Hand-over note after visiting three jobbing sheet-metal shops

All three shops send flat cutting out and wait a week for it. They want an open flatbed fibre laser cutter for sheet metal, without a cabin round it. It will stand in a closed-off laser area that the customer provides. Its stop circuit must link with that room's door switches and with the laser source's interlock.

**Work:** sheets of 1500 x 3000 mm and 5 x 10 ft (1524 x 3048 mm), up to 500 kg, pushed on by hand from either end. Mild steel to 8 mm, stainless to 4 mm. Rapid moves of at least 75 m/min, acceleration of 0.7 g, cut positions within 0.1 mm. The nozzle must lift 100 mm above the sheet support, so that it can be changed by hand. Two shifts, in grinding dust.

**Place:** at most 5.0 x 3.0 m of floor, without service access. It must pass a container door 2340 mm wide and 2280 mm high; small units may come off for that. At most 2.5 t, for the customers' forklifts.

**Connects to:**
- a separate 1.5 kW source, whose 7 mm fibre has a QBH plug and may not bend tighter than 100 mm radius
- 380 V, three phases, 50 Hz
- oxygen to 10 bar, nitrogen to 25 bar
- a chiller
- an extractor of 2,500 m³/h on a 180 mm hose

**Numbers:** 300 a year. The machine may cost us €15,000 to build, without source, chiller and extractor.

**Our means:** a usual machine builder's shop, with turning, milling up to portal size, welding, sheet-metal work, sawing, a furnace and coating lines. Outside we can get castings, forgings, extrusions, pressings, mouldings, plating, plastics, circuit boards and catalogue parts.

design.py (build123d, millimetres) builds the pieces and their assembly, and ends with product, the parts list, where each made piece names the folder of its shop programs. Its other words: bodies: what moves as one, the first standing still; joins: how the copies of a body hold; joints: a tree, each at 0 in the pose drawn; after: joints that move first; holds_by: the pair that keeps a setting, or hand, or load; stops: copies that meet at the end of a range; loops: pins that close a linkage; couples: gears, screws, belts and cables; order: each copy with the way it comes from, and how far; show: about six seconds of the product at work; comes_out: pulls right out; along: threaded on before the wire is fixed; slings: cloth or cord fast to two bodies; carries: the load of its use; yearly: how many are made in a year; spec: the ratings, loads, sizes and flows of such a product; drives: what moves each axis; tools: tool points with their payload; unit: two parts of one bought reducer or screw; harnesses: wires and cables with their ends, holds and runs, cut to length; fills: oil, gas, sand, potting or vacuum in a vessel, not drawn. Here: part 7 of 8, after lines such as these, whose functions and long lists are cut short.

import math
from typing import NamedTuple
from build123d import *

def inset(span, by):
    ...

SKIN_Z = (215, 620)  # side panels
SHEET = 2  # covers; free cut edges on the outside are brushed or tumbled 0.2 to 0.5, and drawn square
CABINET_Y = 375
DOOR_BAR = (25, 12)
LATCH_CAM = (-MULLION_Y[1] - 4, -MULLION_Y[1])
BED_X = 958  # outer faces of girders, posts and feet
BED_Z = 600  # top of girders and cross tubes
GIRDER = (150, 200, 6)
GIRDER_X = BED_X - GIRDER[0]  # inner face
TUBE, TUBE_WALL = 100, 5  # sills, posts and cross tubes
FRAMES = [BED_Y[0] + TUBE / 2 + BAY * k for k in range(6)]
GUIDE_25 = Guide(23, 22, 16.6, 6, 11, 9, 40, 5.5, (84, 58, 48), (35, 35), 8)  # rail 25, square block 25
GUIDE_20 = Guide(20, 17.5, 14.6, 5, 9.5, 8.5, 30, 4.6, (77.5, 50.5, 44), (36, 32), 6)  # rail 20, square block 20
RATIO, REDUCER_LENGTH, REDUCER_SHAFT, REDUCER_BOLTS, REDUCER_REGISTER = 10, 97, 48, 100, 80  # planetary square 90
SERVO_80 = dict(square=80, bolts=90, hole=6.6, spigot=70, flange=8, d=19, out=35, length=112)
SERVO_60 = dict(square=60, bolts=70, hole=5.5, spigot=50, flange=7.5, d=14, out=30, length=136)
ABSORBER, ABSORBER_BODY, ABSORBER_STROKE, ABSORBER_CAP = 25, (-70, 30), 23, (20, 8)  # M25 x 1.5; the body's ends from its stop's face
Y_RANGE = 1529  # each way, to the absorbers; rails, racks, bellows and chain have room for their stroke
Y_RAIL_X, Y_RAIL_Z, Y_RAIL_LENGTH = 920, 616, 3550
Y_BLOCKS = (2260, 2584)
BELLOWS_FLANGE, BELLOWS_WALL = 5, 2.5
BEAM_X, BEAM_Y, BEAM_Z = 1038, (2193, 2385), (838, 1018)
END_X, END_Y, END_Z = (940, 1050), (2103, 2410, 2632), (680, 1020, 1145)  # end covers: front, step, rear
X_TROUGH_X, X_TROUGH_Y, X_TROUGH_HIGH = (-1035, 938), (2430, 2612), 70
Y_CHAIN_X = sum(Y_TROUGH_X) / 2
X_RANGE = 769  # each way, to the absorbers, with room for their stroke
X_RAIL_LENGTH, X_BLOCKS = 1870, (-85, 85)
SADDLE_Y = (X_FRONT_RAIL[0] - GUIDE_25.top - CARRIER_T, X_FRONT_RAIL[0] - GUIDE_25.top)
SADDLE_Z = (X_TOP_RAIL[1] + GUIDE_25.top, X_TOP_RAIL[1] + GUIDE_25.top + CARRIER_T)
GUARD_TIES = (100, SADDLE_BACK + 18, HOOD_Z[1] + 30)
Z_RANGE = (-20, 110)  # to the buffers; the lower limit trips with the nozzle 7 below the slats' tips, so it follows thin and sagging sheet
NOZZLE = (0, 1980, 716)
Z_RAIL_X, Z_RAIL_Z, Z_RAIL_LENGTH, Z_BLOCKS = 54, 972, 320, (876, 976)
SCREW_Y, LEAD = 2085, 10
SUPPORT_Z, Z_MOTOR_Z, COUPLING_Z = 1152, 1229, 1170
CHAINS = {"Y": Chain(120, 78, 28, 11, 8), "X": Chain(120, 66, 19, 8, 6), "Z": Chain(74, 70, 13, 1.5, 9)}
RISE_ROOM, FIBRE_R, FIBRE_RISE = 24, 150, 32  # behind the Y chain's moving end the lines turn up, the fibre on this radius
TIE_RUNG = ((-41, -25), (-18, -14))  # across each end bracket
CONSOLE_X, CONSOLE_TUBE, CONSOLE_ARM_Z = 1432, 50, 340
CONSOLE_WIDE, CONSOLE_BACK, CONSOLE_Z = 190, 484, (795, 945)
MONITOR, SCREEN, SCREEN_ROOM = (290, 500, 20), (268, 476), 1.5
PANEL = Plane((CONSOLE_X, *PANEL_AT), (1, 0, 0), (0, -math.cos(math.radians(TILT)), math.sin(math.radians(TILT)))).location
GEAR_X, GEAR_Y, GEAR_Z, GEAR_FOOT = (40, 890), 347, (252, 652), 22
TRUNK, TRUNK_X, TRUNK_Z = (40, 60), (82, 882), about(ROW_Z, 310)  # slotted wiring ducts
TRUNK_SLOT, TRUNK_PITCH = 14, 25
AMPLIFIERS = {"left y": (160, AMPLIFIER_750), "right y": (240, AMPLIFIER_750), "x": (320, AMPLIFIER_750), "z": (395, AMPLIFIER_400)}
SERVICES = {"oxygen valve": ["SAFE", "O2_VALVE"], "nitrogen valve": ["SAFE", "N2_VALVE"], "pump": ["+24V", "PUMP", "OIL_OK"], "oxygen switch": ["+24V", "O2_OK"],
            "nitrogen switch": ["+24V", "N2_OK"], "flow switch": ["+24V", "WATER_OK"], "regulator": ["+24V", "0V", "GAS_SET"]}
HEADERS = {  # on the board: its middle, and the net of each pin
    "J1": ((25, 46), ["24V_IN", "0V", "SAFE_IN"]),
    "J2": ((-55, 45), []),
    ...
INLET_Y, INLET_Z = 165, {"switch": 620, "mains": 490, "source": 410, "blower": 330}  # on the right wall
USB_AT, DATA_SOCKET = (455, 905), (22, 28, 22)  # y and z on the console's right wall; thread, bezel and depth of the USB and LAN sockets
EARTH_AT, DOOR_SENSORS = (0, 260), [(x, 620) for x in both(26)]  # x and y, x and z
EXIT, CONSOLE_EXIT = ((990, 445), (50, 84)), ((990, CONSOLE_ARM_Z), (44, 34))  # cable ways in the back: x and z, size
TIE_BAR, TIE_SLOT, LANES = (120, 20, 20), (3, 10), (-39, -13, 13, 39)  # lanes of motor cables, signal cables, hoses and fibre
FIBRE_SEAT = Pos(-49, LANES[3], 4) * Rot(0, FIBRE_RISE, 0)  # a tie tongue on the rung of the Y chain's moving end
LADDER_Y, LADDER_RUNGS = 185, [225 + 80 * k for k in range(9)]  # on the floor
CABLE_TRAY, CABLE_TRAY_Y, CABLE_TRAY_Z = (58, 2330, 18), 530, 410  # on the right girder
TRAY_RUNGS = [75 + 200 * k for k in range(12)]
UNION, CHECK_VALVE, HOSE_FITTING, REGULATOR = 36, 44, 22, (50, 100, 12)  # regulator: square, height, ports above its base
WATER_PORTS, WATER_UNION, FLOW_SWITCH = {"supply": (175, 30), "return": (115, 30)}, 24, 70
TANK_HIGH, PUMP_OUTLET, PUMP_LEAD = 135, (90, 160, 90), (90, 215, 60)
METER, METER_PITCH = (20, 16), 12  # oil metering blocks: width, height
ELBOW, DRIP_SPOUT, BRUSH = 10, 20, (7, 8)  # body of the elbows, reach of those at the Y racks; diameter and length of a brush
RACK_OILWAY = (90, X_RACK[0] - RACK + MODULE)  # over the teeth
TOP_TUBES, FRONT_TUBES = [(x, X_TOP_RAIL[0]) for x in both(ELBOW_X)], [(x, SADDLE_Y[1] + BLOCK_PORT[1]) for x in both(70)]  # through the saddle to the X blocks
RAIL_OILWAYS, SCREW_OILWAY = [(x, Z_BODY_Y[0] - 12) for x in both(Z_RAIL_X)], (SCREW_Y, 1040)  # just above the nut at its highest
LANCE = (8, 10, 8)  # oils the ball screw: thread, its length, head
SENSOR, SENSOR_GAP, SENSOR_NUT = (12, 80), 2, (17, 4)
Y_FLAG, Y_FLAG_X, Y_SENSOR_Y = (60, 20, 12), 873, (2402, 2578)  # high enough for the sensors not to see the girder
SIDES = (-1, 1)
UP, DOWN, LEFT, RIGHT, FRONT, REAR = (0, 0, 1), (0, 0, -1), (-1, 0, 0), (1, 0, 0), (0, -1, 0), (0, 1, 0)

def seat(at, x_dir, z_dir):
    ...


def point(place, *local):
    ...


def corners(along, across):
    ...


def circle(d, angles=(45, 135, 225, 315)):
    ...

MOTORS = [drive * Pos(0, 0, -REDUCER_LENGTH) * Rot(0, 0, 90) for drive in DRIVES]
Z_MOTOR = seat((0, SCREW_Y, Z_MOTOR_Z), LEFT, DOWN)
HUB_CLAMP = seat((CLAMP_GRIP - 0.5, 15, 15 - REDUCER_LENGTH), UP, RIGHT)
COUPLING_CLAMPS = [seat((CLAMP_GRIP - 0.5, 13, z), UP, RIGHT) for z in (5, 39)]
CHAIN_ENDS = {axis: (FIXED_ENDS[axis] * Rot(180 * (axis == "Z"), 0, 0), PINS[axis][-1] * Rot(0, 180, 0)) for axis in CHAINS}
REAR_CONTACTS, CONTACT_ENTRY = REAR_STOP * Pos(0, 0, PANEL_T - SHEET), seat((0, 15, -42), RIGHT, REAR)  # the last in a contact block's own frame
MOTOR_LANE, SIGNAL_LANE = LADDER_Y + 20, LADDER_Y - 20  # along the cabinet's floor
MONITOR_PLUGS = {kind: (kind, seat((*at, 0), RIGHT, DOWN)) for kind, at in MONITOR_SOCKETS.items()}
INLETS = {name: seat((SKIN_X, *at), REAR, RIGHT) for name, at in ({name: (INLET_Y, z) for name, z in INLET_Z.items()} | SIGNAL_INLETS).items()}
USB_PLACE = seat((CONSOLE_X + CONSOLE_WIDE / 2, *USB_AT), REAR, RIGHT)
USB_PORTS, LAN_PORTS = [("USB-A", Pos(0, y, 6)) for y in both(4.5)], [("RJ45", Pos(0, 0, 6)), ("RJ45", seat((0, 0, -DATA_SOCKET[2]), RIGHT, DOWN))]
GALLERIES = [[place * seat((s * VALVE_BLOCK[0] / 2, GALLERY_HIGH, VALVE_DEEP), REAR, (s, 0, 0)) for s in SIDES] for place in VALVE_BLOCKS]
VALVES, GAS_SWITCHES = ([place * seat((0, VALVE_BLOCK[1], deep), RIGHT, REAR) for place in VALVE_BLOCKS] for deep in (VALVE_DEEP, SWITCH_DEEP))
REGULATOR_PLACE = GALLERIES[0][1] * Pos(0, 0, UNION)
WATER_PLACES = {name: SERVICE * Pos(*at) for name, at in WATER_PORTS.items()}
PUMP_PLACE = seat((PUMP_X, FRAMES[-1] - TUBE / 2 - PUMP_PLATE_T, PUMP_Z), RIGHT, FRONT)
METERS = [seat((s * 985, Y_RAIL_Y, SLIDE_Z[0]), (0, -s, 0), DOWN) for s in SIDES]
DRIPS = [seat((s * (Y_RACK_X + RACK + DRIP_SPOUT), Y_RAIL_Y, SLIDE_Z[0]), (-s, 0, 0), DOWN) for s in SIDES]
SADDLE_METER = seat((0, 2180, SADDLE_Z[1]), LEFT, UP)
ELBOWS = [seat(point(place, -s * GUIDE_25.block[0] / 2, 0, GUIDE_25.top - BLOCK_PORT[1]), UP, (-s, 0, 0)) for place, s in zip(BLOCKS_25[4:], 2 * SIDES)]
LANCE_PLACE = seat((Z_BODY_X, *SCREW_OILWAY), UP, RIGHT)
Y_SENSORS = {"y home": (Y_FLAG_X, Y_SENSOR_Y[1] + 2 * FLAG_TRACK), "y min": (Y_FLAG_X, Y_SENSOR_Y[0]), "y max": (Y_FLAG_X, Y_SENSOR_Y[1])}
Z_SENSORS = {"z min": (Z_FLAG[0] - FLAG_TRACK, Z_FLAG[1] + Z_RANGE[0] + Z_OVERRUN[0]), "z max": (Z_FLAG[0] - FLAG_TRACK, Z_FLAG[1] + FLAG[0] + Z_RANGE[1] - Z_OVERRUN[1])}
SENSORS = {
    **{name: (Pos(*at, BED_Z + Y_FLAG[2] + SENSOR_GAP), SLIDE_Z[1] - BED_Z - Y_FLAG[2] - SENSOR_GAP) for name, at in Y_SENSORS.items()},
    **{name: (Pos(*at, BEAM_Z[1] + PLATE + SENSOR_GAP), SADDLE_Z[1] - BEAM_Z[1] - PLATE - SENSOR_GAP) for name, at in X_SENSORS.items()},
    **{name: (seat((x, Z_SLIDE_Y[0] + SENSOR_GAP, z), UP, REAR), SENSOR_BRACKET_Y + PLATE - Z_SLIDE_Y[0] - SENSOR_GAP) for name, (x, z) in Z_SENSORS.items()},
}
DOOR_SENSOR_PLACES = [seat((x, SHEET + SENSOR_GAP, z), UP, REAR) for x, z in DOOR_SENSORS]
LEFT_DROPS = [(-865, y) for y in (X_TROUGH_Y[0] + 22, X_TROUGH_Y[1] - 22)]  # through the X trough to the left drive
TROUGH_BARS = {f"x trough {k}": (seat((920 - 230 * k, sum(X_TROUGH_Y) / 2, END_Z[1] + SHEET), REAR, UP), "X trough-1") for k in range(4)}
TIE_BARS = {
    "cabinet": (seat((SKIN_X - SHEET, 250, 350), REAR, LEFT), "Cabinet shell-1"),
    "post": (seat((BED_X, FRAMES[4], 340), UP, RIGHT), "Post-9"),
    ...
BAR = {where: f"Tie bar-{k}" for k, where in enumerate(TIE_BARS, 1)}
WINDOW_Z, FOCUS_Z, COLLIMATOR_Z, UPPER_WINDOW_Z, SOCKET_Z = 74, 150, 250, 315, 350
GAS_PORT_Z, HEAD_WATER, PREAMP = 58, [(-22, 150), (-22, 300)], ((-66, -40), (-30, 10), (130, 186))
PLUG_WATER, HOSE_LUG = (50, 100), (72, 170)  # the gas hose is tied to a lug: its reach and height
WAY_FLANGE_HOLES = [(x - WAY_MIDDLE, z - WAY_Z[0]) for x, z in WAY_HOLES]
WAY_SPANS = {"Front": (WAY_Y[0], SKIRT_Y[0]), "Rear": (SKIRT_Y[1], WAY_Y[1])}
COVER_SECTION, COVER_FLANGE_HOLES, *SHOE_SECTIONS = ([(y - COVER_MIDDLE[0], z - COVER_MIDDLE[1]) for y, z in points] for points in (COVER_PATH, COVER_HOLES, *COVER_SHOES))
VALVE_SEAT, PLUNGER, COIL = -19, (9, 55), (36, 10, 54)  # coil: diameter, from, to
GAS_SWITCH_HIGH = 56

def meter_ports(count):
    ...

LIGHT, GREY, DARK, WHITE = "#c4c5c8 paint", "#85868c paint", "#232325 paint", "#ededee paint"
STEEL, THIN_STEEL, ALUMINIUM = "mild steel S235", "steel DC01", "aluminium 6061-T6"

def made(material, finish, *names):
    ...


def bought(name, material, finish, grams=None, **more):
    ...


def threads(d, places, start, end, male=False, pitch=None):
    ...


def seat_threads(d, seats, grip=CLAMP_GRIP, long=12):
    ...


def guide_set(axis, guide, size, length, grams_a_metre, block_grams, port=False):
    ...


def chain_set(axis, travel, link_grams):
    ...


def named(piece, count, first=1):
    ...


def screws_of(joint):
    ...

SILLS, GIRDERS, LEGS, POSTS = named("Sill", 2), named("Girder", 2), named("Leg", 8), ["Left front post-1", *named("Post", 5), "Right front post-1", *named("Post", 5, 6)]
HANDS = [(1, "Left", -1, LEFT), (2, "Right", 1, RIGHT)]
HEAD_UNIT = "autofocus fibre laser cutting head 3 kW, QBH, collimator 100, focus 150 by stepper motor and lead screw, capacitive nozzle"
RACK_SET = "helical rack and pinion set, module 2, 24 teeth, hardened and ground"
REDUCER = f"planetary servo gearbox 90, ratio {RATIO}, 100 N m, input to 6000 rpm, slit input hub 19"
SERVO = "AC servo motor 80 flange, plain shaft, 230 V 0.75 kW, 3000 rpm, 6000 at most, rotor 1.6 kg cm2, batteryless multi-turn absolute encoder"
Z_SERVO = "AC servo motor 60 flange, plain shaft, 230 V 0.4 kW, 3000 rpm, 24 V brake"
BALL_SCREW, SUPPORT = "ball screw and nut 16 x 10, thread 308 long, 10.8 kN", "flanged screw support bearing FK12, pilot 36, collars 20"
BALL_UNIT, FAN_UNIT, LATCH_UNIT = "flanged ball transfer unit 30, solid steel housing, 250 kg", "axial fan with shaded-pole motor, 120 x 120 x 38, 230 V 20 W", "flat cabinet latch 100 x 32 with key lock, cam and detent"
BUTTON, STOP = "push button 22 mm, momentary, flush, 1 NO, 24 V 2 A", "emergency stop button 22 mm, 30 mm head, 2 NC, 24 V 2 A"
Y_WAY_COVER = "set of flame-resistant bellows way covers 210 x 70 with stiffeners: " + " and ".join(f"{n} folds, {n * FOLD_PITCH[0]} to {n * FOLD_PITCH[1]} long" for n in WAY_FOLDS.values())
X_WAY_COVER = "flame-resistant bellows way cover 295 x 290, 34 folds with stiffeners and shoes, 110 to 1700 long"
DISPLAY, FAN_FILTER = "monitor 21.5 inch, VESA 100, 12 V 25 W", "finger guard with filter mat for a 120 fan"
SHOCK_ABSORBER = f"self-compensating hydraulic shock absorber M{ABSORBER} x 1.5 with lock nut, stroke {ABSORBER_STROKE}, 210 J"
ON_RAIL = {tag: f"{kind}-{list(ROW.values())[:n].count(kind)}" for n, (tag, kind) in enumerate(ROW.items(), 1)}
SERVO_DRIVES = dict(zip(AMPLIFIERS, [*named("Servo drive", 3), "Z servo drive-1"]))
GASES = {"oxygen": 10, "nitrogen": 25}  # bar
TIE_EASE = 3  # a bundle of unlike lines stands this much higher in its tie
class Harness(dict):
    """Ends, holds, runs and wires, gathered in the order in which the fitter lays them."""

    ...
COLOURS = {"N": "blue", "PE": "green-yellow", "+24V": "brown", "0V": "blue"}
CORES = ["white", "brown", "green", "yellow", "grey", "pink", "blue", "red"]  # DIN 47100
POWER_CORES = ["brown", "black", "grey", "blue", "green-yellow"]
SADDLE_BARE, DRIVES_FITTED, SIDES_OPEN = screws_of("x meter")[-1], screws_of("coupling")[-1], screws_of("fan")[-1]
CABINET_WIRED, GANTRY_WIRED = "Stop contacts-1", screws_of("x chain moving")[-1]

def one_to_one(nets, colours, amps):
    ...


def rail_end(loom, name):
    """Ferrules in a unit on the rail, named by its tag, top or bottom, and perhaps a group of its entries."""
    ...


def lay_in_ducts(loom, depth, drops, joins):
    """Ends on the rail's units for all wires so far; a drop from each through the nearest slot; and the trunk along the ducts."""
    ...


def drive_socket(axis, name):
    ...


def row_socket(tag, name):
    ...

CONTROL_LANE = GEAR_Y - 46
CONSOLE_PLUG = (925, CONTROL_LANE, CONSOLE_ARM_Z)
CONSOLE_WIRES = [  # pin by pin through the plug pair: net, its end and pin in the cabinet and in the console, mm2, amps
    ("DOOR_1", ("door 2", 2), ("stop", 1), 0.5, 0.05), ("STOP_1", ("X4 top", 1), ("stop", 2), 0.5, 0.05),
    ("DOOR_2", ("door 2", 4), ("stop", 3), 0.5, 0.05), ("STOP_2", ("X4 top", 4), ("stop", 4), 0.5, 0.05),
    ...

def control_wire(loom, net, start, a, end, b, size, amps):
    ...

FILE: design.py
def control_wiring():
    loom, lane, (low, top) = Harness("Control", CABINET_WIRED, 12, True), CONTROL_LANE, TRUNK_Z
    drops = [loom.header("J1"), loom.header("J8"), *[loom.plug(tag, ON_RAIL[tag], *row_socket(tag, "supply"), after=ON_RAIL[tag]) for tag in ("A1", "A2")]]
    drives = [loom.plug(f"{axis} drive", SERVO_DRIVES[axis], *drive_socket(axis, "safety"), after=SERVO_DRIVES[axis]) for axis in AMPLIFIERS]
    for k, place in enumerate(DOOR_SENSOR_PLACES, 1):
        loom.end(f"door {k}", f"Door sensor-{k}", "lead", point(place, 0, 0, SENSOR[1]), REAR, row=RIGHT, pitch=1.1)
    loom.end("interlock", "Interlock socket-1", "lead", point(INLETS["interlock"], 0, 0, -12), LEFT, row=REAR, pitch=2)
    loom.end("console", None, "Micro-Fit 2x5", CONSOLE_PLUG, LEFT, row=REAR, mates="Console.cabinet")
    # X4 has channel 1 on terminals 1 to 3 and channel 2 on 4 to 6; 2 is bridged to 3, and 5 to 6.
    # X2 and X3 have four terminals for +24V, then four for 0V. K0 on top: A1, S12, S22, 13, 23, 33, 47, 57; below: A2, S34, S33, 14, 24, 34, 48, 58.
    # A contactor's second level has its coil on 1 and its mirror contact on 3. A door sensor: +24V, output 1, 0V, output 2, input 1, input 2.
    # A drive's safety plug has two entries a pole: STO 1, STO 2, quick stop, 0V. Elsewhere two wires share a twin ferrule.
    feeds = (("STO_1", "K1 top 2", 1), ("STO_2", "K2 top 2", 1), ("SAFE_IN", "J1", 3), ("0V", "X3 bottom 2", 1))
    for net, start, a, end, b, size, amps in (
        ("+24V", "G1 top", 1, "X2 top 1", 1, 1.5, 6), ("0V", "G1 top", 3, "X2 top 2", 1, 1.5, 6),
        ("+24V", "X2 bottom 1", 1, "X3 bottom 1", 2, 1.5, 4), ("0V", "X2 bottom 2", 2, "X3 bottom 2", 2, 1.5, 5),
        ("+24V>24V_IN", "X3 top 1", 1, "J1", 1, 0.75, 1.5), ("0V", "X3 top 2", 1, "J1", 2, 0.75, 3),
        ("+24V", "X3 top 1", 2, "A1", 1, 0.75, 1.2), ("0V", "X3 top 2", 2, "A1", 2, 0.75, 1.2),
        ("+24V", "X3 top 1", 3, "A2", 1, 0.75, 1.2), ("0V", "X3 top 2", 3, "A2", 2, 0.75, 1.2),
        ("+24V", "X2 top 1", 2, "K0 top", 1, 0.75, 0.1), ("0V", "X2 bottom 2", 1, "K0 bottom", 1, 0.75, 0.1),
        ("+24V", "X2 top 1", 3, "K0 top", 4, 0.75, 1.8), ("+24V", "X2 top 1", 4, "K0 top", 7, 0.75, 0.3), ("+24V", "X2 bottom 1", 2, "K0 top", 8, 0.75, 0.3),
        ("+24V", "X3 bottom 1", 1, "door 1", 1, 0.5, 0.1), ("0V", "X2 top 2", 2, "door 1", 3, 0.5, 0.1), ("+24V", "X3 top 1", 4, "door 2", 1, 0.5, 0.1), ("0V", "X3 top 2", 4, "door 2", 3, 0.5, 0.1),
        ("+24V", "X3 bottom 1", 3, "door 1", 5, 0.5, 0.05), ("LEFT_DOOR_1", "door 1", 2, "door 2", 5, 0.5, 0.05), ("GUARD_1", "X4 top", 3, "K0 top", 2, 0.5, 0.05),
        ("+24V", "X3 bottom 1", 4, "door 1", 6, 0.5, 0.05), ("LEFT_DOOR_2", "door 1", 4, "door 2", 6, 0.5, 0.05), ("GUARD_2", "X4 top", 6, "K0 top", 3, 0.5, 0.05),
        *[(f"INTERLOCK_{k}{end}", f"K0 {side}", 4 + k, "interlock", 2 * k - (end == "A"), 0.5, 0.05) for k in (1, 2) for end, side in (("A", "top"), ("B", "bottom"))],
        ("SAFE_IN", "K0 bottom", 4, "J1", 3, 0.75, 1.8), ("STO_1", "K0 bottom", 7, "K1 top 2", 1, 0.75, 0.3), ("STO_2", "K0 bottom", 8, "K2 top 2", 1, 0.75, 0.3),
        *[(net, *start, drive, pin, 0.5, 0.05) for pin, (net, *feed) in enumerate(feeds, 1) for start, drive in zip([feed, *[(before, pin) for before in drives]], drives)],
        ("0V", "X2 bottom 2", 3, "K1 bottom 2", 1, 0.75, 0.25), ("0V", "X2 bottom 2", 4, "K2 bottom 2", 1, 0.75, 0.25),
        ("RESET_1", "K0 bottom", 3, "K1 top 2", 3, 0.5, 0.05), ("RESET_2", "K1 bottom 2", 3, "K2 bottom 2", 3, 0.5, 0.05),
        ("SAFE", "J8", 3, "K3 top 2", 1, 0.5, 0.25), ("BLOWER", "J8", 4, "K3 bottom 2", 1, 0.5, 0.25),
        *[(net, *start, "console", pin, size, amps) for pin, (net, start, _, size, amps) in enumerate(CONSOLE_WIRES, 1)],
    ):
        control_wire(loom, net, start, a, end, b, size, amps)
    lay_in_ducts(loom, GEAR_Y - lane, drops + drives, {
        **{f"door {k}": [(at, lane - 60, high), (at, lane, top), (at - 15, top)] for k, (at, high) in enumerate(DOOR_SENSORS, 1)},
        "interlock": [(TRUNK_X[1] - 2.5 * TRUNK_PITCH, lane, high) for high in (loom.free["interlock"].Z, top)] + [(TRUNK_X[1] - 3 * TRUNK_PITCH - 8, top)],
        "console": [(TRUNK_X[1] - TRUNK_PITCH / 2, lane, high) for high in (CONSOLE_PLUG[2], low)] + [(TRUNK_X[1] - TRUNK_PITCH - 10, low)]})
    return loom


def patch_cables():
    """EtherCAT from unit to unit, the computer's ports to the board and the LAN socket, and the board to the source's socket."""
    units = [(ON_RAIL[tag], row_socket, tag) for tag in ("A1", "A2")] + [(SERVO_DRIVES[axis], drive_socket, axis) for axis in reversed(AMPLIFIERS)]
    looms = [Harness(name, CABINET_WIRED, 50) for name in (*[f"Bus {k}" for k in range(1, len(units))], "Port")]
    for loom, pair_ in zip(looms, zip(units, units[1:])):
        loom.cable("Cat6", *[loom.plug(name, piece, *find(key, name)) for name, (piece, find, key) in zip(("bus out", "bus in"), pair_)], d=5.5, amps=0.05)
    looms[-1].cable("D-sub 37 data cable", looms[-1].plug("port", "Computer-1", *row_socket("A1", "board")), looms[-1].header("J2"), d=9, amps=0.1)
    for loom in looms:
        start, end = loom.free
        loom.run(start, *[(p.X, min(p.Y for p in loom.free.values()) - 56, p.Z) for p in loom.free.values()], end)
    source = Harness("Source", CABINET_WIRED, 42)
    x, _, z = source.free[source.header("J6")]
    source.run("J6", (x, INLET_Y + 70, z), (x + 30, INLET_Y, INLET_Z["source"]), source.end("source", "Source socket-1", "lead", point(INLETS["source"], 0, 0, -12), LEFT, row=REAR, pitch=1.5))
    source.cable("8x0.25 screened cable", "J6", "source", one_to_one(HEADERS["J6"][1], CORES, 0.05))
    lan = Harness("Network", CABINET_WIRED, 40)
    start, end = lan.plug("computer", "Computer-1", *row_socket("A1", "network")), lan.plug("socket", "Network socket-1", "RJ45", INLETS["network"] * LAN_PORTS[1][1])
    (x, y, z), (wall, across, high) = lan.free[start], lan.free[end]
    lan.run(start, (x, y - 45, z), (x + 110, y - 45, high), (wall - 170, across, high), end)
    lan.cable("Cat6", start, end, d=5.5, amps=0.05)
    return [*looms, source, lan]


def video_cable():
    loom, ((x, z), _), y, d = Harness("Video", CABINET_WIRED, 36), CONSOLE_EXIT, FRAMES[0], 5.5
    start, end = loom.plug("computer", "Computer-1", *row_socket("A1", "video")), loom.plug("monitor", "Monitor-1", "HDMI", PANEL * MONITOR_PLUGS["HDMI"][1], after="Monitor-1")
    loom.cable("HDMI cable", start, end, d=d, amps=0.05)
    usb, hub = loom.plug("usb", "Computer-1", *row_socket("A1", "usb")), loom.end("hub", "USB socket-1", "mould", point(USB_PLACE, 0, 0, -DATA_SOCKET[2]), LEFT)
    loom.cable("USB cable", usb, hub, d=4, amps=0.5)
    last = join_floor(loom, LADDER_Y, {start: d, usb: 4})
    box = loom.hold((CONSOLE_X - 13, y, CONSOLE_Z[0] + SHEET), UP, by="glue", on="Console box-1")
    loom.run(last, loom.free[last] + Vector(25, 0, 0), (x - 65, LADDER_Y, z - 45), (x - 50, LADDER_Y + 70, z - 8), (x + 10, CABINET_Y - 40, z - 8), (x + 10, y - 6, z - 8),
             (x + 200, y - 6, z - 15), (CONSOLE_X + 6, y - 6, z - 15), (CONSOLE_X - 13, y, CONSOLE_Z[0] - 80), box)
    loom.run(box, loom.free[box] + Vector(0, 0, 35), loom.free[end] - Plane(PANEL).z_dir * 28, end)
    loom.run(box, loom.free[box] + Vector(0, 0, 35), loom.free[hub] - Vector(85, 0, 0), hub)
    return loom


def tie(loom, bar, lane, d, way=1):
    """A cable tie on a tie bar, so far along it. Those on the bed are closed before the side panel goes on."""
    place, _ = TIE_BARS[bar]
    return loom.hold(point(place, lane, 0, TIE_BAR[2] + d / 2), Plane(place).y_dir * way, tie=BAR[bar], after=SIDES_OPEN if bar in ("post", "girder") else GANTRY_WIRED)


def through_chain(loom, axis, lane, d):
    """Drawn into the chain on the bench: tied in each end bracket, and free between them."""
    chain, along, off = CHAINS[axis], sum(TIE_RUNG[0]) / 2, TIE_RUNG[1][1] + d / 2
    aside = Vector(REAR if axis == "X" else RIGHT) * lane
    ties = [loom.hold(Vector(point(place, along, 0, off)) + aside, Plane(place).x_dir, tie=f"{axis} chain {end} end-1", after=f"{axis} chain moving end-1")
            for end, place in zip(("fixed", "moving"), CHAIN_ENDS[axis])]
    loom["runs"].append({"via": [ties[0], round(chain.links * chain.pitch - 2 * along + math.pi * off * (axis == "Z")), ties[1]], "chain": True})
    return ties


def join_floor(loom, lane, ends):
    """Cables of these diameters come down to the ladder, and run along their lane from tie to tie."""
    first = {name: next(rung for rung in LADDER_RUNGS if rung > loom.free[name].X + 35) for name in ends}
    ties = {x: loom.hold((x, lane, SKIN_Z[0] + SHEET + TIE_BAR[2] + TIE_EASE + 0.6 * math.hypot(*[d for name, d in ends.items() if first[name] <= x])), RIGHT, tie="Cable ladder-1")
            for x in LADDER_RUNGS if x >= min(first.values())}
    for name, rung in first.items():
        (x, y, high), z = loom.free[name], loom.free[ties[rung]].Z
        way = [] if abs(y - lane) < 1 else [(x, lane, high)] if y > lane + loom.radius else [(x, y - 45, high), (x, y - 45, z + 60)]
        if way and loom["ends"][name]["out"] == DOWN:
            way = [(x, at, high - 35) for at in (y, lane)]
        cover = {"J3": "ties", "J4": "ties", "J5": "braid", "X4 bottom": "sleeve"}.get(name)
        loom.run(name, *way, (x, lane, z), ties[rung], radius=50, **({"cover": cover} if cover else {}))
    return loom.straight(*ties.values())


def to_y_chain(loom, start, d, rise, exit_z, tray_x, turn_y, lane):
    """Out of the cabinet, along the tray and round into the Y chain; gives the last tie on the tray and the one on the gantry."""
    wall, floor = tie(loom, "cabinet", rise, d, -1), CABLE_TRAY_Z + SHEET + d / 2
    x, y, _ = loom.free[wall]
    loom.run(start, (x, y, loom.free[start].Z), wall, radius=80, cover="ties")
    ties = [loom.hold((tray_x, CABLE_TRAY_Y + rung, floor), REAR, tie="Cable tray-1") for rung in TRAY_RUNGS]  # closed through the side panel's windows
    loom.run(wall, (x, y, exit_z), (EXIT[0][0], FRAMES[0], exit_z), (tray_x, CABLE_TRAY_Y - 5, floor), ties[0], radius=100, cover="ties")
    loom.straight(*ties, cover="ties")
    fixed, moving = through_chain(loom, "Y", lane, d)
    trough = tie(loom, "y trough", lane, d, -1)
    loom.run(ties[-1], (tray_x, turn_y, floor), (Y_CHAIN_X + lane, turn_y, loom.free[trough].Z), trough, radius=80, cover="ties")
    loom.run(trough, fixed, cover="ties")
    return ties[-1], up_the_box(loom, moving, lane, d)


def up_the_box(loom, start, lane, d):
    top = tie(loom, "box", lane, d)
    return loom.run(start, (*tuple(loom.free[top])[:2], loom.free[start].Z), top, radius=79 - 1.5 * d)


def to_x_chain(loom, start, lane, d, ease=0):
    """From the cable box along the trough and through the X chain; gives the tie where the left drive's line parts, and the one on the carriage."""
    (x, y, z), ties = loom.free[start], [tie(loom, bar, lane, d + 2 * ease) for bar in TROUGH_BARS]
    _, across, level = loom.free[ties[0]]
    fixed, moving = through_chain(loom, "X", lane, d)
    loom.straight(loom.run(start, (x, y, z + 45), (x, across, level), ties[0], radius=75, cover="ties"), *ties[1:], fixed, cover="ties")
    return ties[-2], moving


def to_right_drive(loom, start, lane, d, plug):
    """From the cable box past the back of the motor, and round in the pod to its plug."""
    bar, (x, y, _), (plug_x, plug_y, plug_z) = tie(loom, "cover", lane, d), loom.free[start], loom.free[plug]
    bar_x, bar_y, z = loom.free[bar]
    loom.run(start, (x, y, z), bar)
    loom.run(bar, (bar_x - 35, bar_y, z), (plug_x - 47, plug_y + 76, z - 15), (plug_x - 47, plug_y, plug_z), plug)


def to_z_drive(loom, start, lane, d, plug):
    """From the X chain across the hood, and along its right wall past the X motor."""
    bar, (_, y, z), (plug_x, plug_y, plug_z) = tie(loom, "hood", lane, d, -1), loom.free[start], loom.free[plug]
    x, bar_y, level = loom.free[bar]
    loom.run(start, (-60, y, z), (x, y, level), bar, radius=60)
    loom.run(bar, (x, bar_y - 65, level), (plug_x, plug_y + 40, plug_z), plug, radius=60)


def to_left_drive(loom, start, drop, aside, d):
    """Beside the X chain on adhesive mounts; gives the last of them and the corner above the grommet."""
    (x, y, z), (hole, _) = loom.free[start], LEFT_DROPS[drop]
    lane, floor = inset(X_TROUGH_Y, aside)[drop], END_Z[1] + SHEET + d / 2
    mounts = [loom.hold((at, lane, floor), LEFT, by="glue", on="X trough-1", after=screws_of("x trough")[-1]) for at in range(200, -750, -185)]
    loom.run(start, (x - 45, y, z), (x - 100, y, floor), (x - 195, lane, floor), mounts[0])
    return loom.straight(*mounts), (hole + 60, lane, floor + 14), (hole - 26, lane, floor + 14)


def motor_socket(axis, encoder):
    """The motor's case, and a place on the mouth of its power or encoder socket."""
    k, size = list(AMPLIFIERS).index(axis), SERVO_60 if axis == "z" else SERVO_80
    along = 0.45 * (size["square"] - 4) - size["length"] if encoder else -0.45 * size["length"]
    return [*named("Servo case", 3), "Z servo case-1"][k], "M12 8" if encoder else "M17 7", [*MOTORS, Z_MOTOR][k] * seat((0, 0.65 * size["square"], along), RIGHT, REAR)


def motor_cables():
    loom = Harness("Motor cables", GANTRY_WIRED, 42)
    for axis in AMPLIFIERS:
        loom.cable("4x0.75 screened robot cable", loom.plug(f"{axis} drive", SERVO_DRIVES[axis], *drive_socket(axis, "motor")), loom.plug(f"{axis} motor", *motor_socket(axis, False), after=DRIVES_FITTED),
                   one_to_one([*[f"{axis.upper().replace(' ', '_')}_{phase}" for phase in "UVW"], "PE"], [*POWER_CORES[:3], COLOURS["PE"]], 2.6 if axis == "z" else 4.4))
    loom.cable("2x0.5 robot cable", loom.header("J7"), "z motor", [("SAFE", 1, 5, "brown", 0.35), ("BRAKE", 2, 6, "white", 0.35)])
    floor = join_floor(loom, MOTOR_LANE, {**{f"{axis} drive": 7 for axis in AMPLIFIERS}, "J7": 5})
    _, box = to_y_chain(loom, floor, 18, LANES[1], 428, BED_X + 43, 3000, LANES[0])
    to_right_drive(loom, box, LANES[1], 7, "right y motor")
    trough, carriage = to_x_chain(loom, box, LANES[0], 16)
    mount, rise, drop = to_left_drive(loom, trough, 0, 17, 7)
    _, y, z = loom.free["left y motor"]
    loom.run(mount, rise, drop, (*drop[:2], 940), (-725, 2465, 940), (-725, y, z), "left y motor")
    _, y, z = loom.free[carriage]
    loom.run(carriage, (-75, y, z), (5, y, loom.free["x motor"].Z + 4), "x motor", radius=50)
    to_z_drive(loom, carriage, LANES[1], 13, "z motor")
    return loom


def signal_cables():
    loom, head = Harness("Signal cables", GANTRY_WIRED, 40), Pos(*NOZZLE)
    for axis in AMPLIFIERS:
        loom.cable("6x0.25 screened twisted pair robot cable", loom.plug(f"{axis} drive", SERVO_DRIVES[axis], *drive_socket(axis, "encoder")), loom.plug(f"{axis} encoder", *motor_socket(axis, True), after=DRIVES_FITTED),
                   one_to_one([f"{axis.upper().replace(' ', '_')}_{net}" for net in ("5V", "GND", "DATA+", "DATA-", "CLOCK+", "CLOCK-")], CORES, 0.1))
    loom.plug("controller", "Height controller-1", *row_socket("A2", "head"))
    loom.cable("8x0.25 screened robot cable", "controller", loom.end("focus", "Head body-1", "M12 8", point(head, -25, -55, 260), UP),
               one_to_one([f"FOCUS_{net}" for net in ("A+", "A-", "B+", "B-", "24V", "GND", "MIN", "MAX")], CORES, 0.3))
    loom.cable("4x0.25 screened robot cable", "controller", loom.end("height", "Nozzle amplifier-1", "M12 4", point(head, sum(PREAMP[0]) / 2, sum(PREAMP[1]) / 2, PREAMP[2][1]), UP),
               [(f"HEIGHT_{net}", k + 8, k, CORES[k - 1], 0.05) for k, net in enumerate(("12V", "GND", "SIGNAL+", "SIGNAL-"), 1)])
    for k, (name, (place, _)) in enumerate(SENSORS.items(), 1):
        ref, net = "J3" if name in Y_SENSORS else "J4", name.upper().replace(" ", "_")
        pin = HEADERS[ref][1].index(net) + 1
        loom.cable("3x0.25 robot cable", loom.header(ref), loom.plug(name, f"Axis sensor-{k}", "lead", place * Pos(0, 0, SENSOR[1]), pitch=1.3),
                   [("+24V", pin - 2, 1, "brown", 0.02), ("0V", pin - 1, 2, "blue", 0.02), (net, pin, 3, "black", 0.01)], d=4)
    floor = join_floor(loom, SIGNAL_LANE, {**{f"{axis} drive": 6 for axis in AMPLIFIERS}, "controller": 9, "J3": 7, "J4": 9, loom.header("J5"): 7, rail_end(loom, "X4 bottom"): 5})
    tray, box = to_y_chain(loom, floor, 24, LANES[0], 464, BED_X + 17, 3030, LANES[1])
    service_wires(loom, tray)
    # Right end of the gantry
    to_right_drive(loom, box, LANES[2], 6, "right y encoder")
    x, y, _ = loom.free[box]
    fork = loom.run(box, (x, y, 925), (985, 2540, 925), loom.hold((985, 2540, 800), DOWN), cover="spiral")
    for name, z in zip(Y_SENSORS, (755, 735, 735)):
        loom.run(fork, (985, 2540, z), *[(955, Y_SENSOR_Y[0], z)] * (name == "y min"), (*Y_SENSORS[name], z), name, radius=22)
    # Left end
    trough, carriage = to_x_chain(loom, box, LANES[1], 20)
    mount, rise, drop = to_left_drive(loom, trough, 1, 22, 6)
    _, y, z = loom.free["left y encoder"]
    loom.run(mount, rise, drop, (*drop[:2], 950), (-740, 2520, 950), (-740, y, z), "left y encoder")
    # Carriage
    _, y, z = loom.free[carriage]
    loom.run(carriage, (-75, y, z), (0, y, loom.free["x encoder"].Z), "x encoder", radius=60)
    to_z_drive(loom, carriage, LANES[2], 6, "z encoder")
    guard = loom.hold((-GUARD_TIES[0], GUARD_TIES[1], GUARD_TIES[2] + 5.5), FRONT, tie="Rack guard-1")
    level = loom.free[guard].Z
    loom.run(carriage, (-30, y, z), (-30, y, level + 30), (-100, y - 70, level), guard, radius=45, cover="spiral")
    for name, way in (("x home", [(-105, 2300, level)]), ("x min", [(-100, 2330, level), (-105, 2270, level + 12)]), ("x max", [(-90, 2240, level + 18), (105, 2240, level + 18), (105, 2270, level - 12)]),
                      ("z max", [(-100, 2340, level), (-87, 2180, Z_SENSORS["z max"][1])])):
        loom.run(guard, *way, name, radius=18)
    (x, y_min, low), flat = loom.free["z min"], SADDLE_Z[1] + 2
    saddle = loom.hold((x, SADDLE_Y[0] + 30, flat), FRONT, by="glue", on="Saddle top-1", after=SADDLE_BARE)
    loom.run(guard, (-100, 2365, level), (-82, 2300, level - 10), (x, 2205, flat), saddle)
    loom.run(saddle, (x, SADDLE_Y[0] - 7, flat + 1), (x, y_min + 7, low), "z min")
    # Head
    fixed, moving = through_chain(loom, "Z", -16, 10.5)
    loom.run(carriage, (-16, y, z + 12), (-16, loom.free[fixed].Y, 1320), fixed, radius=60)
    x, y, z = loom.free[moving]
    for name, at in (("focus", 1150), ("height", 1180)):
        loom.run(moving, (x, y, z - 65), (*tuple(loom.free[name])[:2], at), name)
    return loom


def service_wires(loom, start):
    """Single wires in conduit and braid, on from the tray to the service panel, the pump and the rear stop button."""
    girder, post = tie(loom, "girder", LANES[1], 18, -1), tie(loom, "post", LANES[3], 16, -1)
    loom.offset(start, girder, (0, 90, 0), cover="conduit 14")
    last = loom.offset(girder, post, (0, 50, 0), cover="conduit 14")
    x, _, z = loom.free[post]
    units = {"flow switch": ("Flow switch-1", WATER_PLACES["return"] * seat((8, 16, FLOW_SWITCH / 2), UP, RIGHT)),
             "regulator": ("Regulator-1", REGULATOR_PLACE * seat((66, REGULATOR[0] / 2 * -1, REGULATOR[0] / 2), UP, FRONT)),
             **{f"{gas} valve": (f"Gas valve-{k + 1}", VALVES[k] * Pos(14, 0, COIL[2])) for k, gas in enumerate(GASES)},
             **{f"{gas} switch": (f"Pressure switch-{k + 1}", GAS_SWITCHES[k] * Pos(0, 0, GAS_SWITCH_HIGH)) for k, gas in enumerate(GASES)},
             "pump": ("Oil pump-1", PUMP_PLACE * seat(PUMP_LEAD, UP, RIGHT))}
    pin = 0
    for name, nets in SERVICES.items():
        loom.plug(name, units[name][0], "lead", units[name][1], pitch=1.8)
        for k, net in enumerate(nets, 1):
            pin += 1
            loom.wire([net], "J5", [pin], name, [k], f"0.5 mm2 {COLOURS.get(net, 'black')}", 1 if name == "pump" else 0.6 if "valve" in name else 0.1)
    way, z = [(x, FRAMES[4] + 70, z), (x, FRAMES[4] + 150, z + 10)], z + 10
    for names in (["flow switch"], ["nitrogen valve", "nitrogen switch"], ["regulator"], ["oxygen valve", "oxygen switch"]):
        outs = {name: loom.free[name] + Vector(loom["ends"][name]["out"]) * 14 for name in names}
        last, way = loom.run(last, *way, loom.hold((x, outs[names[0]].Y - 40, z), REAR), cover="braid", dressed=True), []
        for name, out in outs.items():
            loom.run(last, (x, out.Y - 25, z), (out.X, out.Y, z - 8), out, name, radius=10, cover="sleeve", dressed=True)
    _, y, high = loom.free["pump"]
    under = BED_Z - GIRDER[1] - 3
    mount = loom.hold((GIRDER_X + 30, y, under), LEFT, by="glue", on=GIRDERS[1], after=SIDES_OPEN)
    loom.run(last, (x, y - 70, z), (x, y, z - 5), (GIRDER_X + 80, y, under), mount, cover="sleeve", dressed=True)
    loom.run(mount, (GIRDER_X - 60, y, under), (GIRDER_X - 160, y, high), "pump", cover="sleeve", dressed=True)
    stop = loom.plug("rear stop", "Stop contacts-2", "ferrule", REAR_CONTACTS * CONTACT_ENTRY, pitch=7)
    loom.wire(["STOP_1", "GUARD_1", "STOP_2", "GUARD_2"], "X4 bottom", (1, 2, 4, 5), stop, (1, 2, 3, 4), "0.5 mm2 blue", 0.05)
    face, level, (out, rear, _) = BED_X + 3.5, BED_Z - GIRDER[1] + 50, loom.free[stop]
    mount = loom.hold((face, FRAMES[-1] - TUBE / 2, level), REAR, by="glue", on=GIRDERS[1], after=SIDES_OPEN)
    loom.run(last, (x, y - 70, z), (x, y - 20, level), (face, y + 30, level), mount, cover="sleeve", dressed=True)
    loom.run(mount, (face, FRAMES[-1], level), (out, rear, level), stop, cover="sleeve", dressed=True)


def hoses():
    loom, head = Harness("Hoses", GANTRY_WIRED, 36), Pos(*NOZZLE)
    gas, oil = loom.plug("gas", "Hose fitting-1", "fitting", GALLERIES[1][1] * Pos(0, 0, HOSE_FITTING)), loom.end("pump", "Oil pump-1", "fitting", point(PUMP_PLACE, *PUMP_OUTLET), RIGHT)
    loom.cable("nylon hose 8x5", gas, loom.end("nozzle", "Head body-1", "fitting", point(head, 38, 0, GAS_PORT_Z), RIGHT), d=8)
    loom.cable("PU hose 6x4", loom.plug("supply", "Water union-1", "fitting", WATER_PLACES["supply"] * Pos(0, 0, WATER_UNION)), loom.end("jacket", "Head body-1", "fitting", point(head, 40, *HEAD_WATER[0]), RIGHT), d=6)
    loom.cable("PU hose 6x4", loom.plug("return", "Flow switch-1", "fitting", WATER_PLACES["return"] * Pos(0, 0, FLOW_SWITCH)),
               loom.end("fibre plug", "Fibre plug-1", "fitting", point(head, 15, 0, SOCKET_Z + PLUG_WATER[1]), RIGHT), d=6)
    mains = [loom.end(f"right meter {k}", "Y oil meter-2", "fitting", point(METERS[1], x, 0, 0), UP) for k, x in enumerate(meter_ports(3), 1)]
    for main, end in zip(mains, (oil, loom.end("left meter", "Y oil meter-1", "fitting", point(METERS[0], 0, 0, 0), UP, after=DRIVES_FITTED), loom.end("x meter", "X oil meter-1", "fitting", point(SADDLE_METER, 0, 0, METER[1]), UP))):
        loom.cable(OIL_TUBE, main, end, d=4)
    # Service bay
    post, girder, ground = tie(loom, "post", LANES[1], 15), tie(loom, "girder", LANES[0], 18), tie(loom, "y trough", LANES[2], 18, -1)
    x, y, z = loom.free[post]
    loom.run(gas, loom.free[gas] - Vector(0, 150, 0), (x, y + 70, z), post)
    for name in WATER_PORTS:
        bend = loom.free[name] - Vector(36, 0, 0)
        loom.run(name, bend, (x, y + 70, z), post, radius=24)
    (_, across, high), lane, under = loom.free[oil], GIRDER_X + 40, BED_Z - GIRDER[1] - 5.5
    first, second = (loom.hold((lane, across - far, under), FRONT, by="glue", on=GIRDERS[1], after=SIDES_OPEN) for far in (90, 340))
    loom.run(oil, (GIRDER_X - 180, across, high), (GIRDER_X - 70, across, under - 6), (lane, across, under - 6), first, cover="conduit 7")
    loom.run(loom.run(first, second, cover="conduit 7"), (lane, y + 220, under), (x, y + 70, z), post, cover="conduit 7")
    fixed, moving = through_chain(loom, "Y", LANES[2], 15)
    loom.offset(post, girder, (0, -50, 0), cover="ties")
    loom.run(girder, loom.free[girder] - Vector(0, 85, 0), loom.free[ground] + Vector(0, 200, 0), ground, radius=70, cover="ties")
    loom.run(ground, fixed, cover="ties")
    # Gantry
    box = up_the_box(loom, moving, LANES[2], 16)
    fork = loom.run(box, (*tuple(loom.free[box])[:2], 952), (1015, 2480, 952), loom.hold((1015, 2480, 800), DOWN), cover="spiral")
    for main in mains:
        loom.run(fork, (1015, 2480, 770), (*tuple(loom.free[main])[:2], 715), main)
    trough, carriage = to_x_chain(loom, box, LANES[2], 16, TIE_EASE)
    mount, rise, drop = to_left_drive(loom, trough, 1, 15, 4)
    beam = loom.hold((loom.free["left meter"].X, BEAM_Y[1] + 2, BEAM_Z[0] + 40), DOWN, by="glue", on="Beam-1", after=DRIVES_FITTED)
    loom.run(mount, rise, drop, (*drop[:2], 975), loom.free[beam] + Vector(0, 0, 55), beam)
    loom.offset(beam, "left meter", (0, 0, -60))
    # Carriage and head
    _, y, z = loom.free[carriage]
    guard = loom.hold(Vector(GUARD_TIES) + Vector(0, 0, 2), FRONT, tie="Rack guard-1")
    level = loom.free[guard].Z
    loom.run(loom.run(carriage, (-40, y, z), (100, y - 30, level + 40), (100, y - 90, level), guard), (100, 2350, level), (70, 2300, level), (70, 2200, level), (0, 2180, level), "x meter", radius=20)
    fixed, moving = through_chain(loom, "Z", 0, 14)
    x, across, top = loom.free[moving]
    loom.run(carriage, (0, y, z + 12), (0, loom.free[fixed].Y, 1320), fixed, radius=70)
    fork = loom.run(moving, (x, across, top - 30), (10, 1940, top - 80), (50, 1945, top - 110), loom.hold((50, 1945, top - 135), DOWN))
    for name, out in (("fibre plug", 62), ("jacket", 76)):
        _, y, z = loom.free[name]
        loom.run(fork, (50, 1945, top - 160), *[(out, y, top - 260)] * (name != "fibre plug"), (out, y, z), name)
    lug = loom.hold(point(head, HOSE_LUG[0] + 4, 0, HOSE_LUG[1]), DOWN, tie="Head body-1")
    x, y, z = loom.free[lug]
    loom.run(loom.run(fork, (50, 1945, top - 160), (90, y, top - 260), (x, y, z + 60), lug), (x, y, loom.free["nozzle"].Z), "nozzle")
    return loom


def fibre():
    """The source's own delivery cable: it comes in along the Y trough, and is laid into the chains with their lids open."""
    loom, d = Harness("Fibre", GANTRY_WIRED, FIBRE_R), 7
    (y_fixed, y_moving), (x_fixed, x_moving), (z_fixed, z_moving) = (through_chain(loom, axis, lane, d) for axis, lane in zip("YXZ", (LANES[3], LANES[3], 16)))
    ground = tie(loom, "y trough", LANES[3], d, -1)
    loom.straight(loom.end("source", None, "open", loom.free[ground] + Vector(0, 60, 0), FRONT), ground, y_fixed)
    (x, y, z), ties = loom.free[y_moving], [tie(loom, bar, LANES[3], d) for bar in list(TROUGH_BARS)[1:]]
    _, lane, level = loom.free[ties[0]]
    # Its turn begins in the Y chain's last link, so it is already rising where it is tied in the moving end
    tongue = CHAIN_ENDS["Y"][1] * FIBRE_SEAT
    way, loom.free[y_moving] = Plane(tongue).x_dir, Vector(point(tongue, 0, 0, d / 2))
    loom["holds"][y_moving].update(at=tuple(loom.free[y_moving]), along=tuple(way))
    loom.straight(loom.run(y_moving, loom.free[y_moving] - way * 118, (x, lane, level + 42), (END_X[0], lane, level + 42), (END_X[0] - 190, lane, level), ties[0]), *ties[1:], x_fixed)
    (x, y, top), z = loom.free[z_fixed], loom.free[x_moving].Z
    loom.run(x_moving, loom.free[x_moving] + Vector(83, 0, 0), (x, y + 81, z + 43), (x, y, top - 62), z_fixed)  # one sweep through the hood, on its full radius
    loom.end("head", "Fibre plug-1", "mould", (*NOZZLE[:2], NOZZLE[2] + SOCKET_Z + 150), UP)
    loom.run(z_moving, loom.free[z_moving] - Vector(0, 0, 30), loom.free["head"] + Vector(0, 0, 30), "head")
    loom.cable("fibre", "source", "head", d=d, colour="yellow")
    return loom


OIL_TUBE = "nylon hose 4x2.5"


def jumper(name, after, kind, d, radius, start, end, *way):
    loom = Harness(name, after, radius)
    first = loom.end("in", *start, **({"after": SADDLE_BARE} if start[0] == "X oil meter-1" else {}))  # the meter gets its tubes before the Z body covers it,
    loom.cable(kind, first, loom.end("out", *end, **({"after": end[0]} if end[0].startswith("Oil elbow") else {})), d=d)  # and an elbow before the saddle does
    loom.run("in", *way, "out")
    return loom

def oil_tubes():
    """From each metering unit to a guide block's port, a rack's teeth, a Z rail or the ball screw."""
    for k, hand, s, _ in HANDS:
        outlets = sorted((point(METERS[k - 1], x, METER[0] / 2 + 6, METER[1] / 2) for x in meter_ports(3)), key=lambda p: p[1])
        starts = [(f"Y oil meter-{k}", "fitting", p, (-s, 0, 0)) for p in outlets]
        for n, way in enumerate(SIDES):
            _, y, z = outlets[2 * n]
            port = (f"Y block-{2 * k - 1 + n}", "fitting", (s * Y_RAIL_X, Y_BLOCKS[n] - way * GUIDE_25.block[0] / 2, z), (0, -way, 0))
            yield jumper(f"{hand} block oil {n + 1}", port[0], OIL_TUBE, 4, 25, starts[2 * n], port, (s * Y_RAIL_X, y, z))
        yield jumper(f"{hand} rack oil", f"Rack brush-{k}", OIL_TUBE, 4, 25, starts[1], (f"Rack brush-{k}", "fitting", point(DRIPS[k - 1], -ELBOW / 2, 0, METER[1] / 2), (s, 0, 0)))
    turn, top, rail = 2147, SADDLE_Z[1], SUPPORT_Z + 33
    feeds = {}
    for k, s in enumerate(SIDES):
        upper, lower = ((f"Oil elbow-{n + 1}", "fitting", point(ELBOWS[n], ELBOW / 2, 0, ELBOW / 2), UP) for n in (k, k + 2))
        feeds[2.5 * s] = (top + 42, upper, (*TOP_TUBES[k], top + 42))
        feeds[3.5 * s] = (top + 42, lower, (*FRONT_TUBES[k], top + 42), (*FRONT_TUBES[k], top - 70), Vector(lower[2]) + Vector(0, 0, 50))
        feeds[1.5 * s] = (rail, ("Z motor bracket-1", "fitting", (*RAIL_OILWAYS[k], SUPPORT_Z), UP), (s * Z_RAIL_X, turn - 12, rail), (*RAIL_OILWAYS[k], rail))
    feeds[-0.5] = (rail + 10, ("Saddle top-1", "fitting", (*RACK_OILWAY, top), UP), (RACK_OILWAY[0], 2260, rail + 10), (*RACK_OILWAY, rail - 10))
    feeds[0.5] = (rail + 22, ("Screw brush-1", "fitting", point(LANCE_PLACE, 0, 0, LANCE[2]), RIGHT), (108, turn, rail + 22), (108, SCREW_Y, SUPPORT_Z), (108, *SCREW_OILWAY))
    for n, (at, (high, end, *way)) in enumerate(sorted(feeds.items()), 1):
        x, y, z = point(SADDLE_METER, -at * METER_PITCH, METER[0] / 2 + 6, METER[1] / 2)
        yield jumper(f"Carriage oil {n}", DRIVES_FITTED, OIL_TUBE, 4, 16, ("X oil meter-1", "fitting", (x, y, z), FRONT), end, (x, turn, z), (x, turn, high), *way)


def head_jumpers():
    head, after = Pos(*NOZZLE), screws_of("head")[-1]
    jacket, plug = point(head, 40, *HEAD_WATER[1]), point(head, 15, 0, SOCKET_Z + PLUG_WATER[0])
    amplifier, sensor = point(head, sum(PREAMP[0]) / 2, 0, PREAMP[2][0]), point(head, -28, 0, 42)
    return [jumper("Water link", after, "PU hose 6x4", 6, 24, ("Head body-1", "fitting", jacket, RIGHT), ("Fibre plug-1", "fitting", plug, RIGHT), (65, *jacket[1:]), (65, *plug[1:])),
            jumper("Nozzle lead", after, "coax", 2.5, 16, ("Nozzle amplifier-1", "lead", amplifier, DOWN), ("Head body-1", "SMA", sensor, LEFT), (*amplifier[:2], amplifier[2] - 35), (-62, *sensor[1:]))]


product = {
    "name": "Fiber laser sheet cutter 1530 x 3050",
    "yearly": 300,
    "pieces": {
        **made(STEEL, DARK, "Sill", "Girder", "Post", "Left front post", "Right front post", "Front cross tube", "Upper cross tube", "Lower cross tube", "Rear cross tube",
               "Girder cap", "Rail pad", "Rack pad", "Y stop", "Leg", "Foot plate", "Floor pad", "Plinth rail", "Panel rail", "Trough arm", "Slag roof",
               "Hopper plate", "Hopper side", "Fume duct", "Duct saddle", "Tray runner", "Tray stop", "Scrap tray", "Tray handle",
               "Table side", "Table front", "Table rear", "Lid bar", "Comb", "Lifting boss", "Cable tray", "Pump plate", "Y flag",
               "Front slag plate", "Rear slag plate", "Duct roof", "Duct cap", "Inner bellows track", "Deck arm", "Rear lifting boss"),
        **made(STEEL, "blackened steel", "Slat", "Motor plate", "Y striker"),
        **made(THIN_STEEL, LIGHT, "Left side panel", "Right side panel", "Access cover", "Rear cover", "Rear top", "Cabinet shell", "Cabinet floor", "Console collar",
               "Skirt", "Left seat guard", "Right seat guard", "Left drive hatch", "Right drive hatch", "Motor pod", "Left end cover", "Right end cover", "Cable box", "Cable box back", "Cable box front",
               "X trough", "Y trough", "Rack guard", "Motor hood", "Hood back", "Console box", "Console cover", "Tray divider", "Tie bar", "Cable ladder", "Service panel"),
        **made(STEEL, LIGHT, "Cabinet deck", "Door bar", "Mullion", "Tow arm", "Console flange", "Console arm", "Console post", "Console panel", "Stay lug", "Transformer base",
               "Access frame", "Cabinet back", "Chain ledge", "Chain tab", "Chain pad", "Nut strip", "Keyboard tray", "Hatch frame", "Outer bellows track"),
        **made(THIN_STEEL, GREY, "Left plinth", "Right plinth", "Front plinth", "Rear plinth"),
        **made(THIN_STEEL, DARK, "Left door", "Right door", "Head hood", "Hood front", "Sensor bracket", "Filter pocket"),
        **made("foam", "black foam", "Filter mat"),
        **made(STEEL, DARK, "Stay track", "Cheek", "X striker"),
        **made(STEEL, "zinc steel", "Door stay", "Flag"),
        **made("galvanised steel DX51D", "zinc steel", "Left mounting plate", "Right mounting plate"),
        **made("brass C360", "brass", "Valve block"),
        **made("FR4", "green plastic", "Interface board"),
        **made(THIN_STEEL, WHITE, "Lid"),
        **made("stainless steel 304", "stainless steel", "Apron"),
        **made("acrylic", "#232325 plastic", "Fascia"),
        **made("acrylic", "#0c0c0e plastic", "Hood window"),
        **made("aluminium 6063-T6", LIGHT, "Beam", "Riser"),
        **made(ALUMINIUM, "aluminium", "Left slide plate", "Right slide plate", "Left beam cap", "Right beam cap", "X stop"),
        **made(ALUMINIUM, "black anodised aluminium", "Saddle top", "Saddle front", "Z body", "Z motor bracket", "Nut housing", "Z slide", "Chain mast", "Bearing cap"),
        **guide_set("Y", GUIDE_25, 25, Y_RAIL_LENGTH, 3210, 510),
        **guide_set("X", GUIDE_25, 25, X_RAIL_LENGTH, 3210, 510, True),
        **guide_set("Z", GUIDE_20, 20, Z_RAIL_LENGTH, 2210, 300),
        "Rack": bought(RACK_SET, "steel C45", "ground steel", 6500),
        "Pinion": bought(RACK_SET, "case-hardening steel 16MnCr5", "steel", 470),
        "Reducer case": bought(REDUCER, "steel and aluminium", "grey paint", 2886, threads=threads(6, circle(SERVO_80["bolts"]), -REDUCER_LENGTH, 12 - REDUCER_LENGTH)),
        "Reducer shaft": bought(REDUCER, "alloy steel 42CrMo4", "steel", 290, threads=threads(8, [(0, 0)], REDUCER_SHAFT, REDUCER_SHAFT - 16)),
        "Reducer input": bought(REDUCER, "steel", "steel", 222, threads=seat_threads(5, [HUB_CLAMP])),
        "Servo case": bought(SERVO, "aluminium and steel", "black paint", 2088),
        "Servo shaft": bought(SERVO, "steel C45", "steel", 312),
        "Z servo case": bought(Z_SERVO, "aluminium and steel", "black paint", 1357),
        "Z servo shaft": bought(Z_SERVO, "steel C45", "steel", 203),
        "Ball screw": bought(BALL_SCREW, "bearing steel", "bright steel", 500, threads=threads(12, [(0, 0)], 31, 36, True, 1)),
        "Ball nut": bought(BALL_SCREW, "bearing steel", "grey steel", 241),
        "Support housing": bought(SUPPORT, "steel C45", "blackened steel", 130),
        "Support inner": bought(SUPPORT, "bearing steel", "ground steel", 25),
        "Bearing outer ring": {"bought": "BEARING 6000"},
        "Bearing inner ring": {"bought": "BEARING 6000"},
        "Coupling": bought("bellows coupling 10 N m, 40 x 44, bores 14 and 10", "aluminium hubs, stainless steel bellows", "aluminium", 94, threads=seat_threads(4, COUPLING_CLAMPS)),
        "Absorber body": bought(SHOCK_ABSORBER, "steel", "blackened steel", 280, threads=threads(ABSORBER, [(0, 0)], 0, ABSORBER_BODY[0], True, 1.5)),
        "Absorber rod": bought(SHOCK_ABSORBER, "steel", "chrome", 40),
        "Z buffer": bought("rubber stop buffer 12 x 15, stud M4", "rubber", "black rubber", 4, threads=threads(4, [(0, 0)], 0, -10, True)),
        "Head body": bought(HEAD_UNIT, "aluminium", "#55565a paint", 3500),
        "Window drawer": bought(HEAD_UNIT, "aluminium", "#55565a paint", 90),
        "Protective window": bought(HEAD_UNIT, "quartz glass", "clear", 6),
        "Lens": bought(HEAD_UNIT, "quartz glass", "clear", 6),
        "Lens carrier": bought(HEAD_UNIT, "brass", "brass", 220),
        "Focus motor": bought(HEAD_UNIT, "aluminium and steel", "black paint", 130),
        "Focus screw": bought(HEAD_UNIT, "stainless steel 303", "stainless steel", 22),
        **{name: bought(HEAD_UNIT, "aluminium", "aluminium") for name in ("Lens cell", "Window ring")},
        **{name: bought(HEAD_UNIT, "stainless steel 303", "stainless steel") for name in ("Centring screw", "Centring plunger")},
        "Window seal": bought(HEAD_UNIT, "PTFE", "white plastic"),
        "Ceramic ring": bought(HEAD_UNIT, "ceramic", "white plastic", 20),
        "Ring nut": bought(HEAD_UNIT, "stainless steel 304", "blackened steel", 120),
        "Nozzle": bought(HEAD_UNIT, "copper", "copper", 40),
        "Fibre plug": bought(HEAD_UNIT, "stainless steel 304", "stainless steel", 300),
        **{f"{end} bellows": bought(Y_WAY_COVER, "rubber coated fabric", "#262627 rubber", 1900, flexible=True) for end in WAY_SPANS},
        "Y bellows flange": bought(Y_WAY_COVER, "steel", "black paint", 300, threads=threads(4, WAY_FLANGE_HOLES, 0, BELLOWS_FLANGE)),
        "Beam bellows": bought(X_WAY_COVER, "rubber coated fabric", "#262627 rubber", 1500, flexible=True),
        "X bellows flange": bought(X_WAY_COVER, "steel", "black paint", 650, threads=threads(4, COVER_FLANGE_HOLES, 0, BELLOWS_FLANGE)),
        **chain_set("Y", 2 * Y_RANGE, 170),
        **chain_set("X", 2 * X_RANGE, 145),
        **chain_set("Z", Z_RANGE[1] - Z_RANGE[0], 115),
        "Z chain lid": bought(f"snap-on lid for the end bracket of a closed drag chain {CHAINS['Z'].wide} wide", "pa6", "#38383b plastic"),
        "Ball housing": bought(BALL_UNIT, "zinc steel", "zinc steel", 205),
        "Transfer ball": bought(BALL_UNIT, "bearing steel", "chrome", 111),
        "Fan frame": bought(FAN_UNIT, "die-cast aluminium", "black paint", 341),
        "Fan rotor": bought(FAN_UNIT, "steel hub with pa6 blades", "dark grey plastic", 209),
        "Fan guard": bought(FAN_FILTER, "ABS", "black plastic", 50),
        "Fan mat": bought(FAN_FILTER, "foam", "black foam", 2),
        "Latch body": bought(LATCH_UNIT, "zinc", "chrome", 120),
        "Latch handle": bought(LATCH_UNIT, "zinc", "chrome", 80, threads=threads(4, [(0, 0)], LATCH_CAM[0] + 0.5, LATCH_CAM[0] + 10)),
        "Latch cam": bought(LATCH_UNIT, "steel", "zinc steel", 38),
        "Door pivot": bought("socket head pivot screw M8 x 12, dog point 6 x 10", "alloy steel", "blackened steel", 14, threads=threads(8, [(0, 0)], -DOOR_BAR[1], 0, True)),
        "Door washer": {"bought": "NYLON M6"},
        "Monitor": bought(DISPLAY, "ABS", "#ededee plastic", 2200, threads=threads(4, [(x, MONITOR[1] / 2 + y) for x, y in corners(100, 100)], 0, 8)),
        "Screen": bought(DISPLAY, "glass", "#141415 plastic", 640),
        "Keyboard": bought("compact wireless keyboard with touchpad 290 x 130", "ABS", "#e2e2e4 plastic", 380),
        **{f"{kind} barrel": bought(unit, "pa66", "black plastic", 12, threads=threads(22, [(0, 0)], -1, -20, True, 1.5)) for kind, unit in (("Button", BUTTON), ("Stop", STOP))},
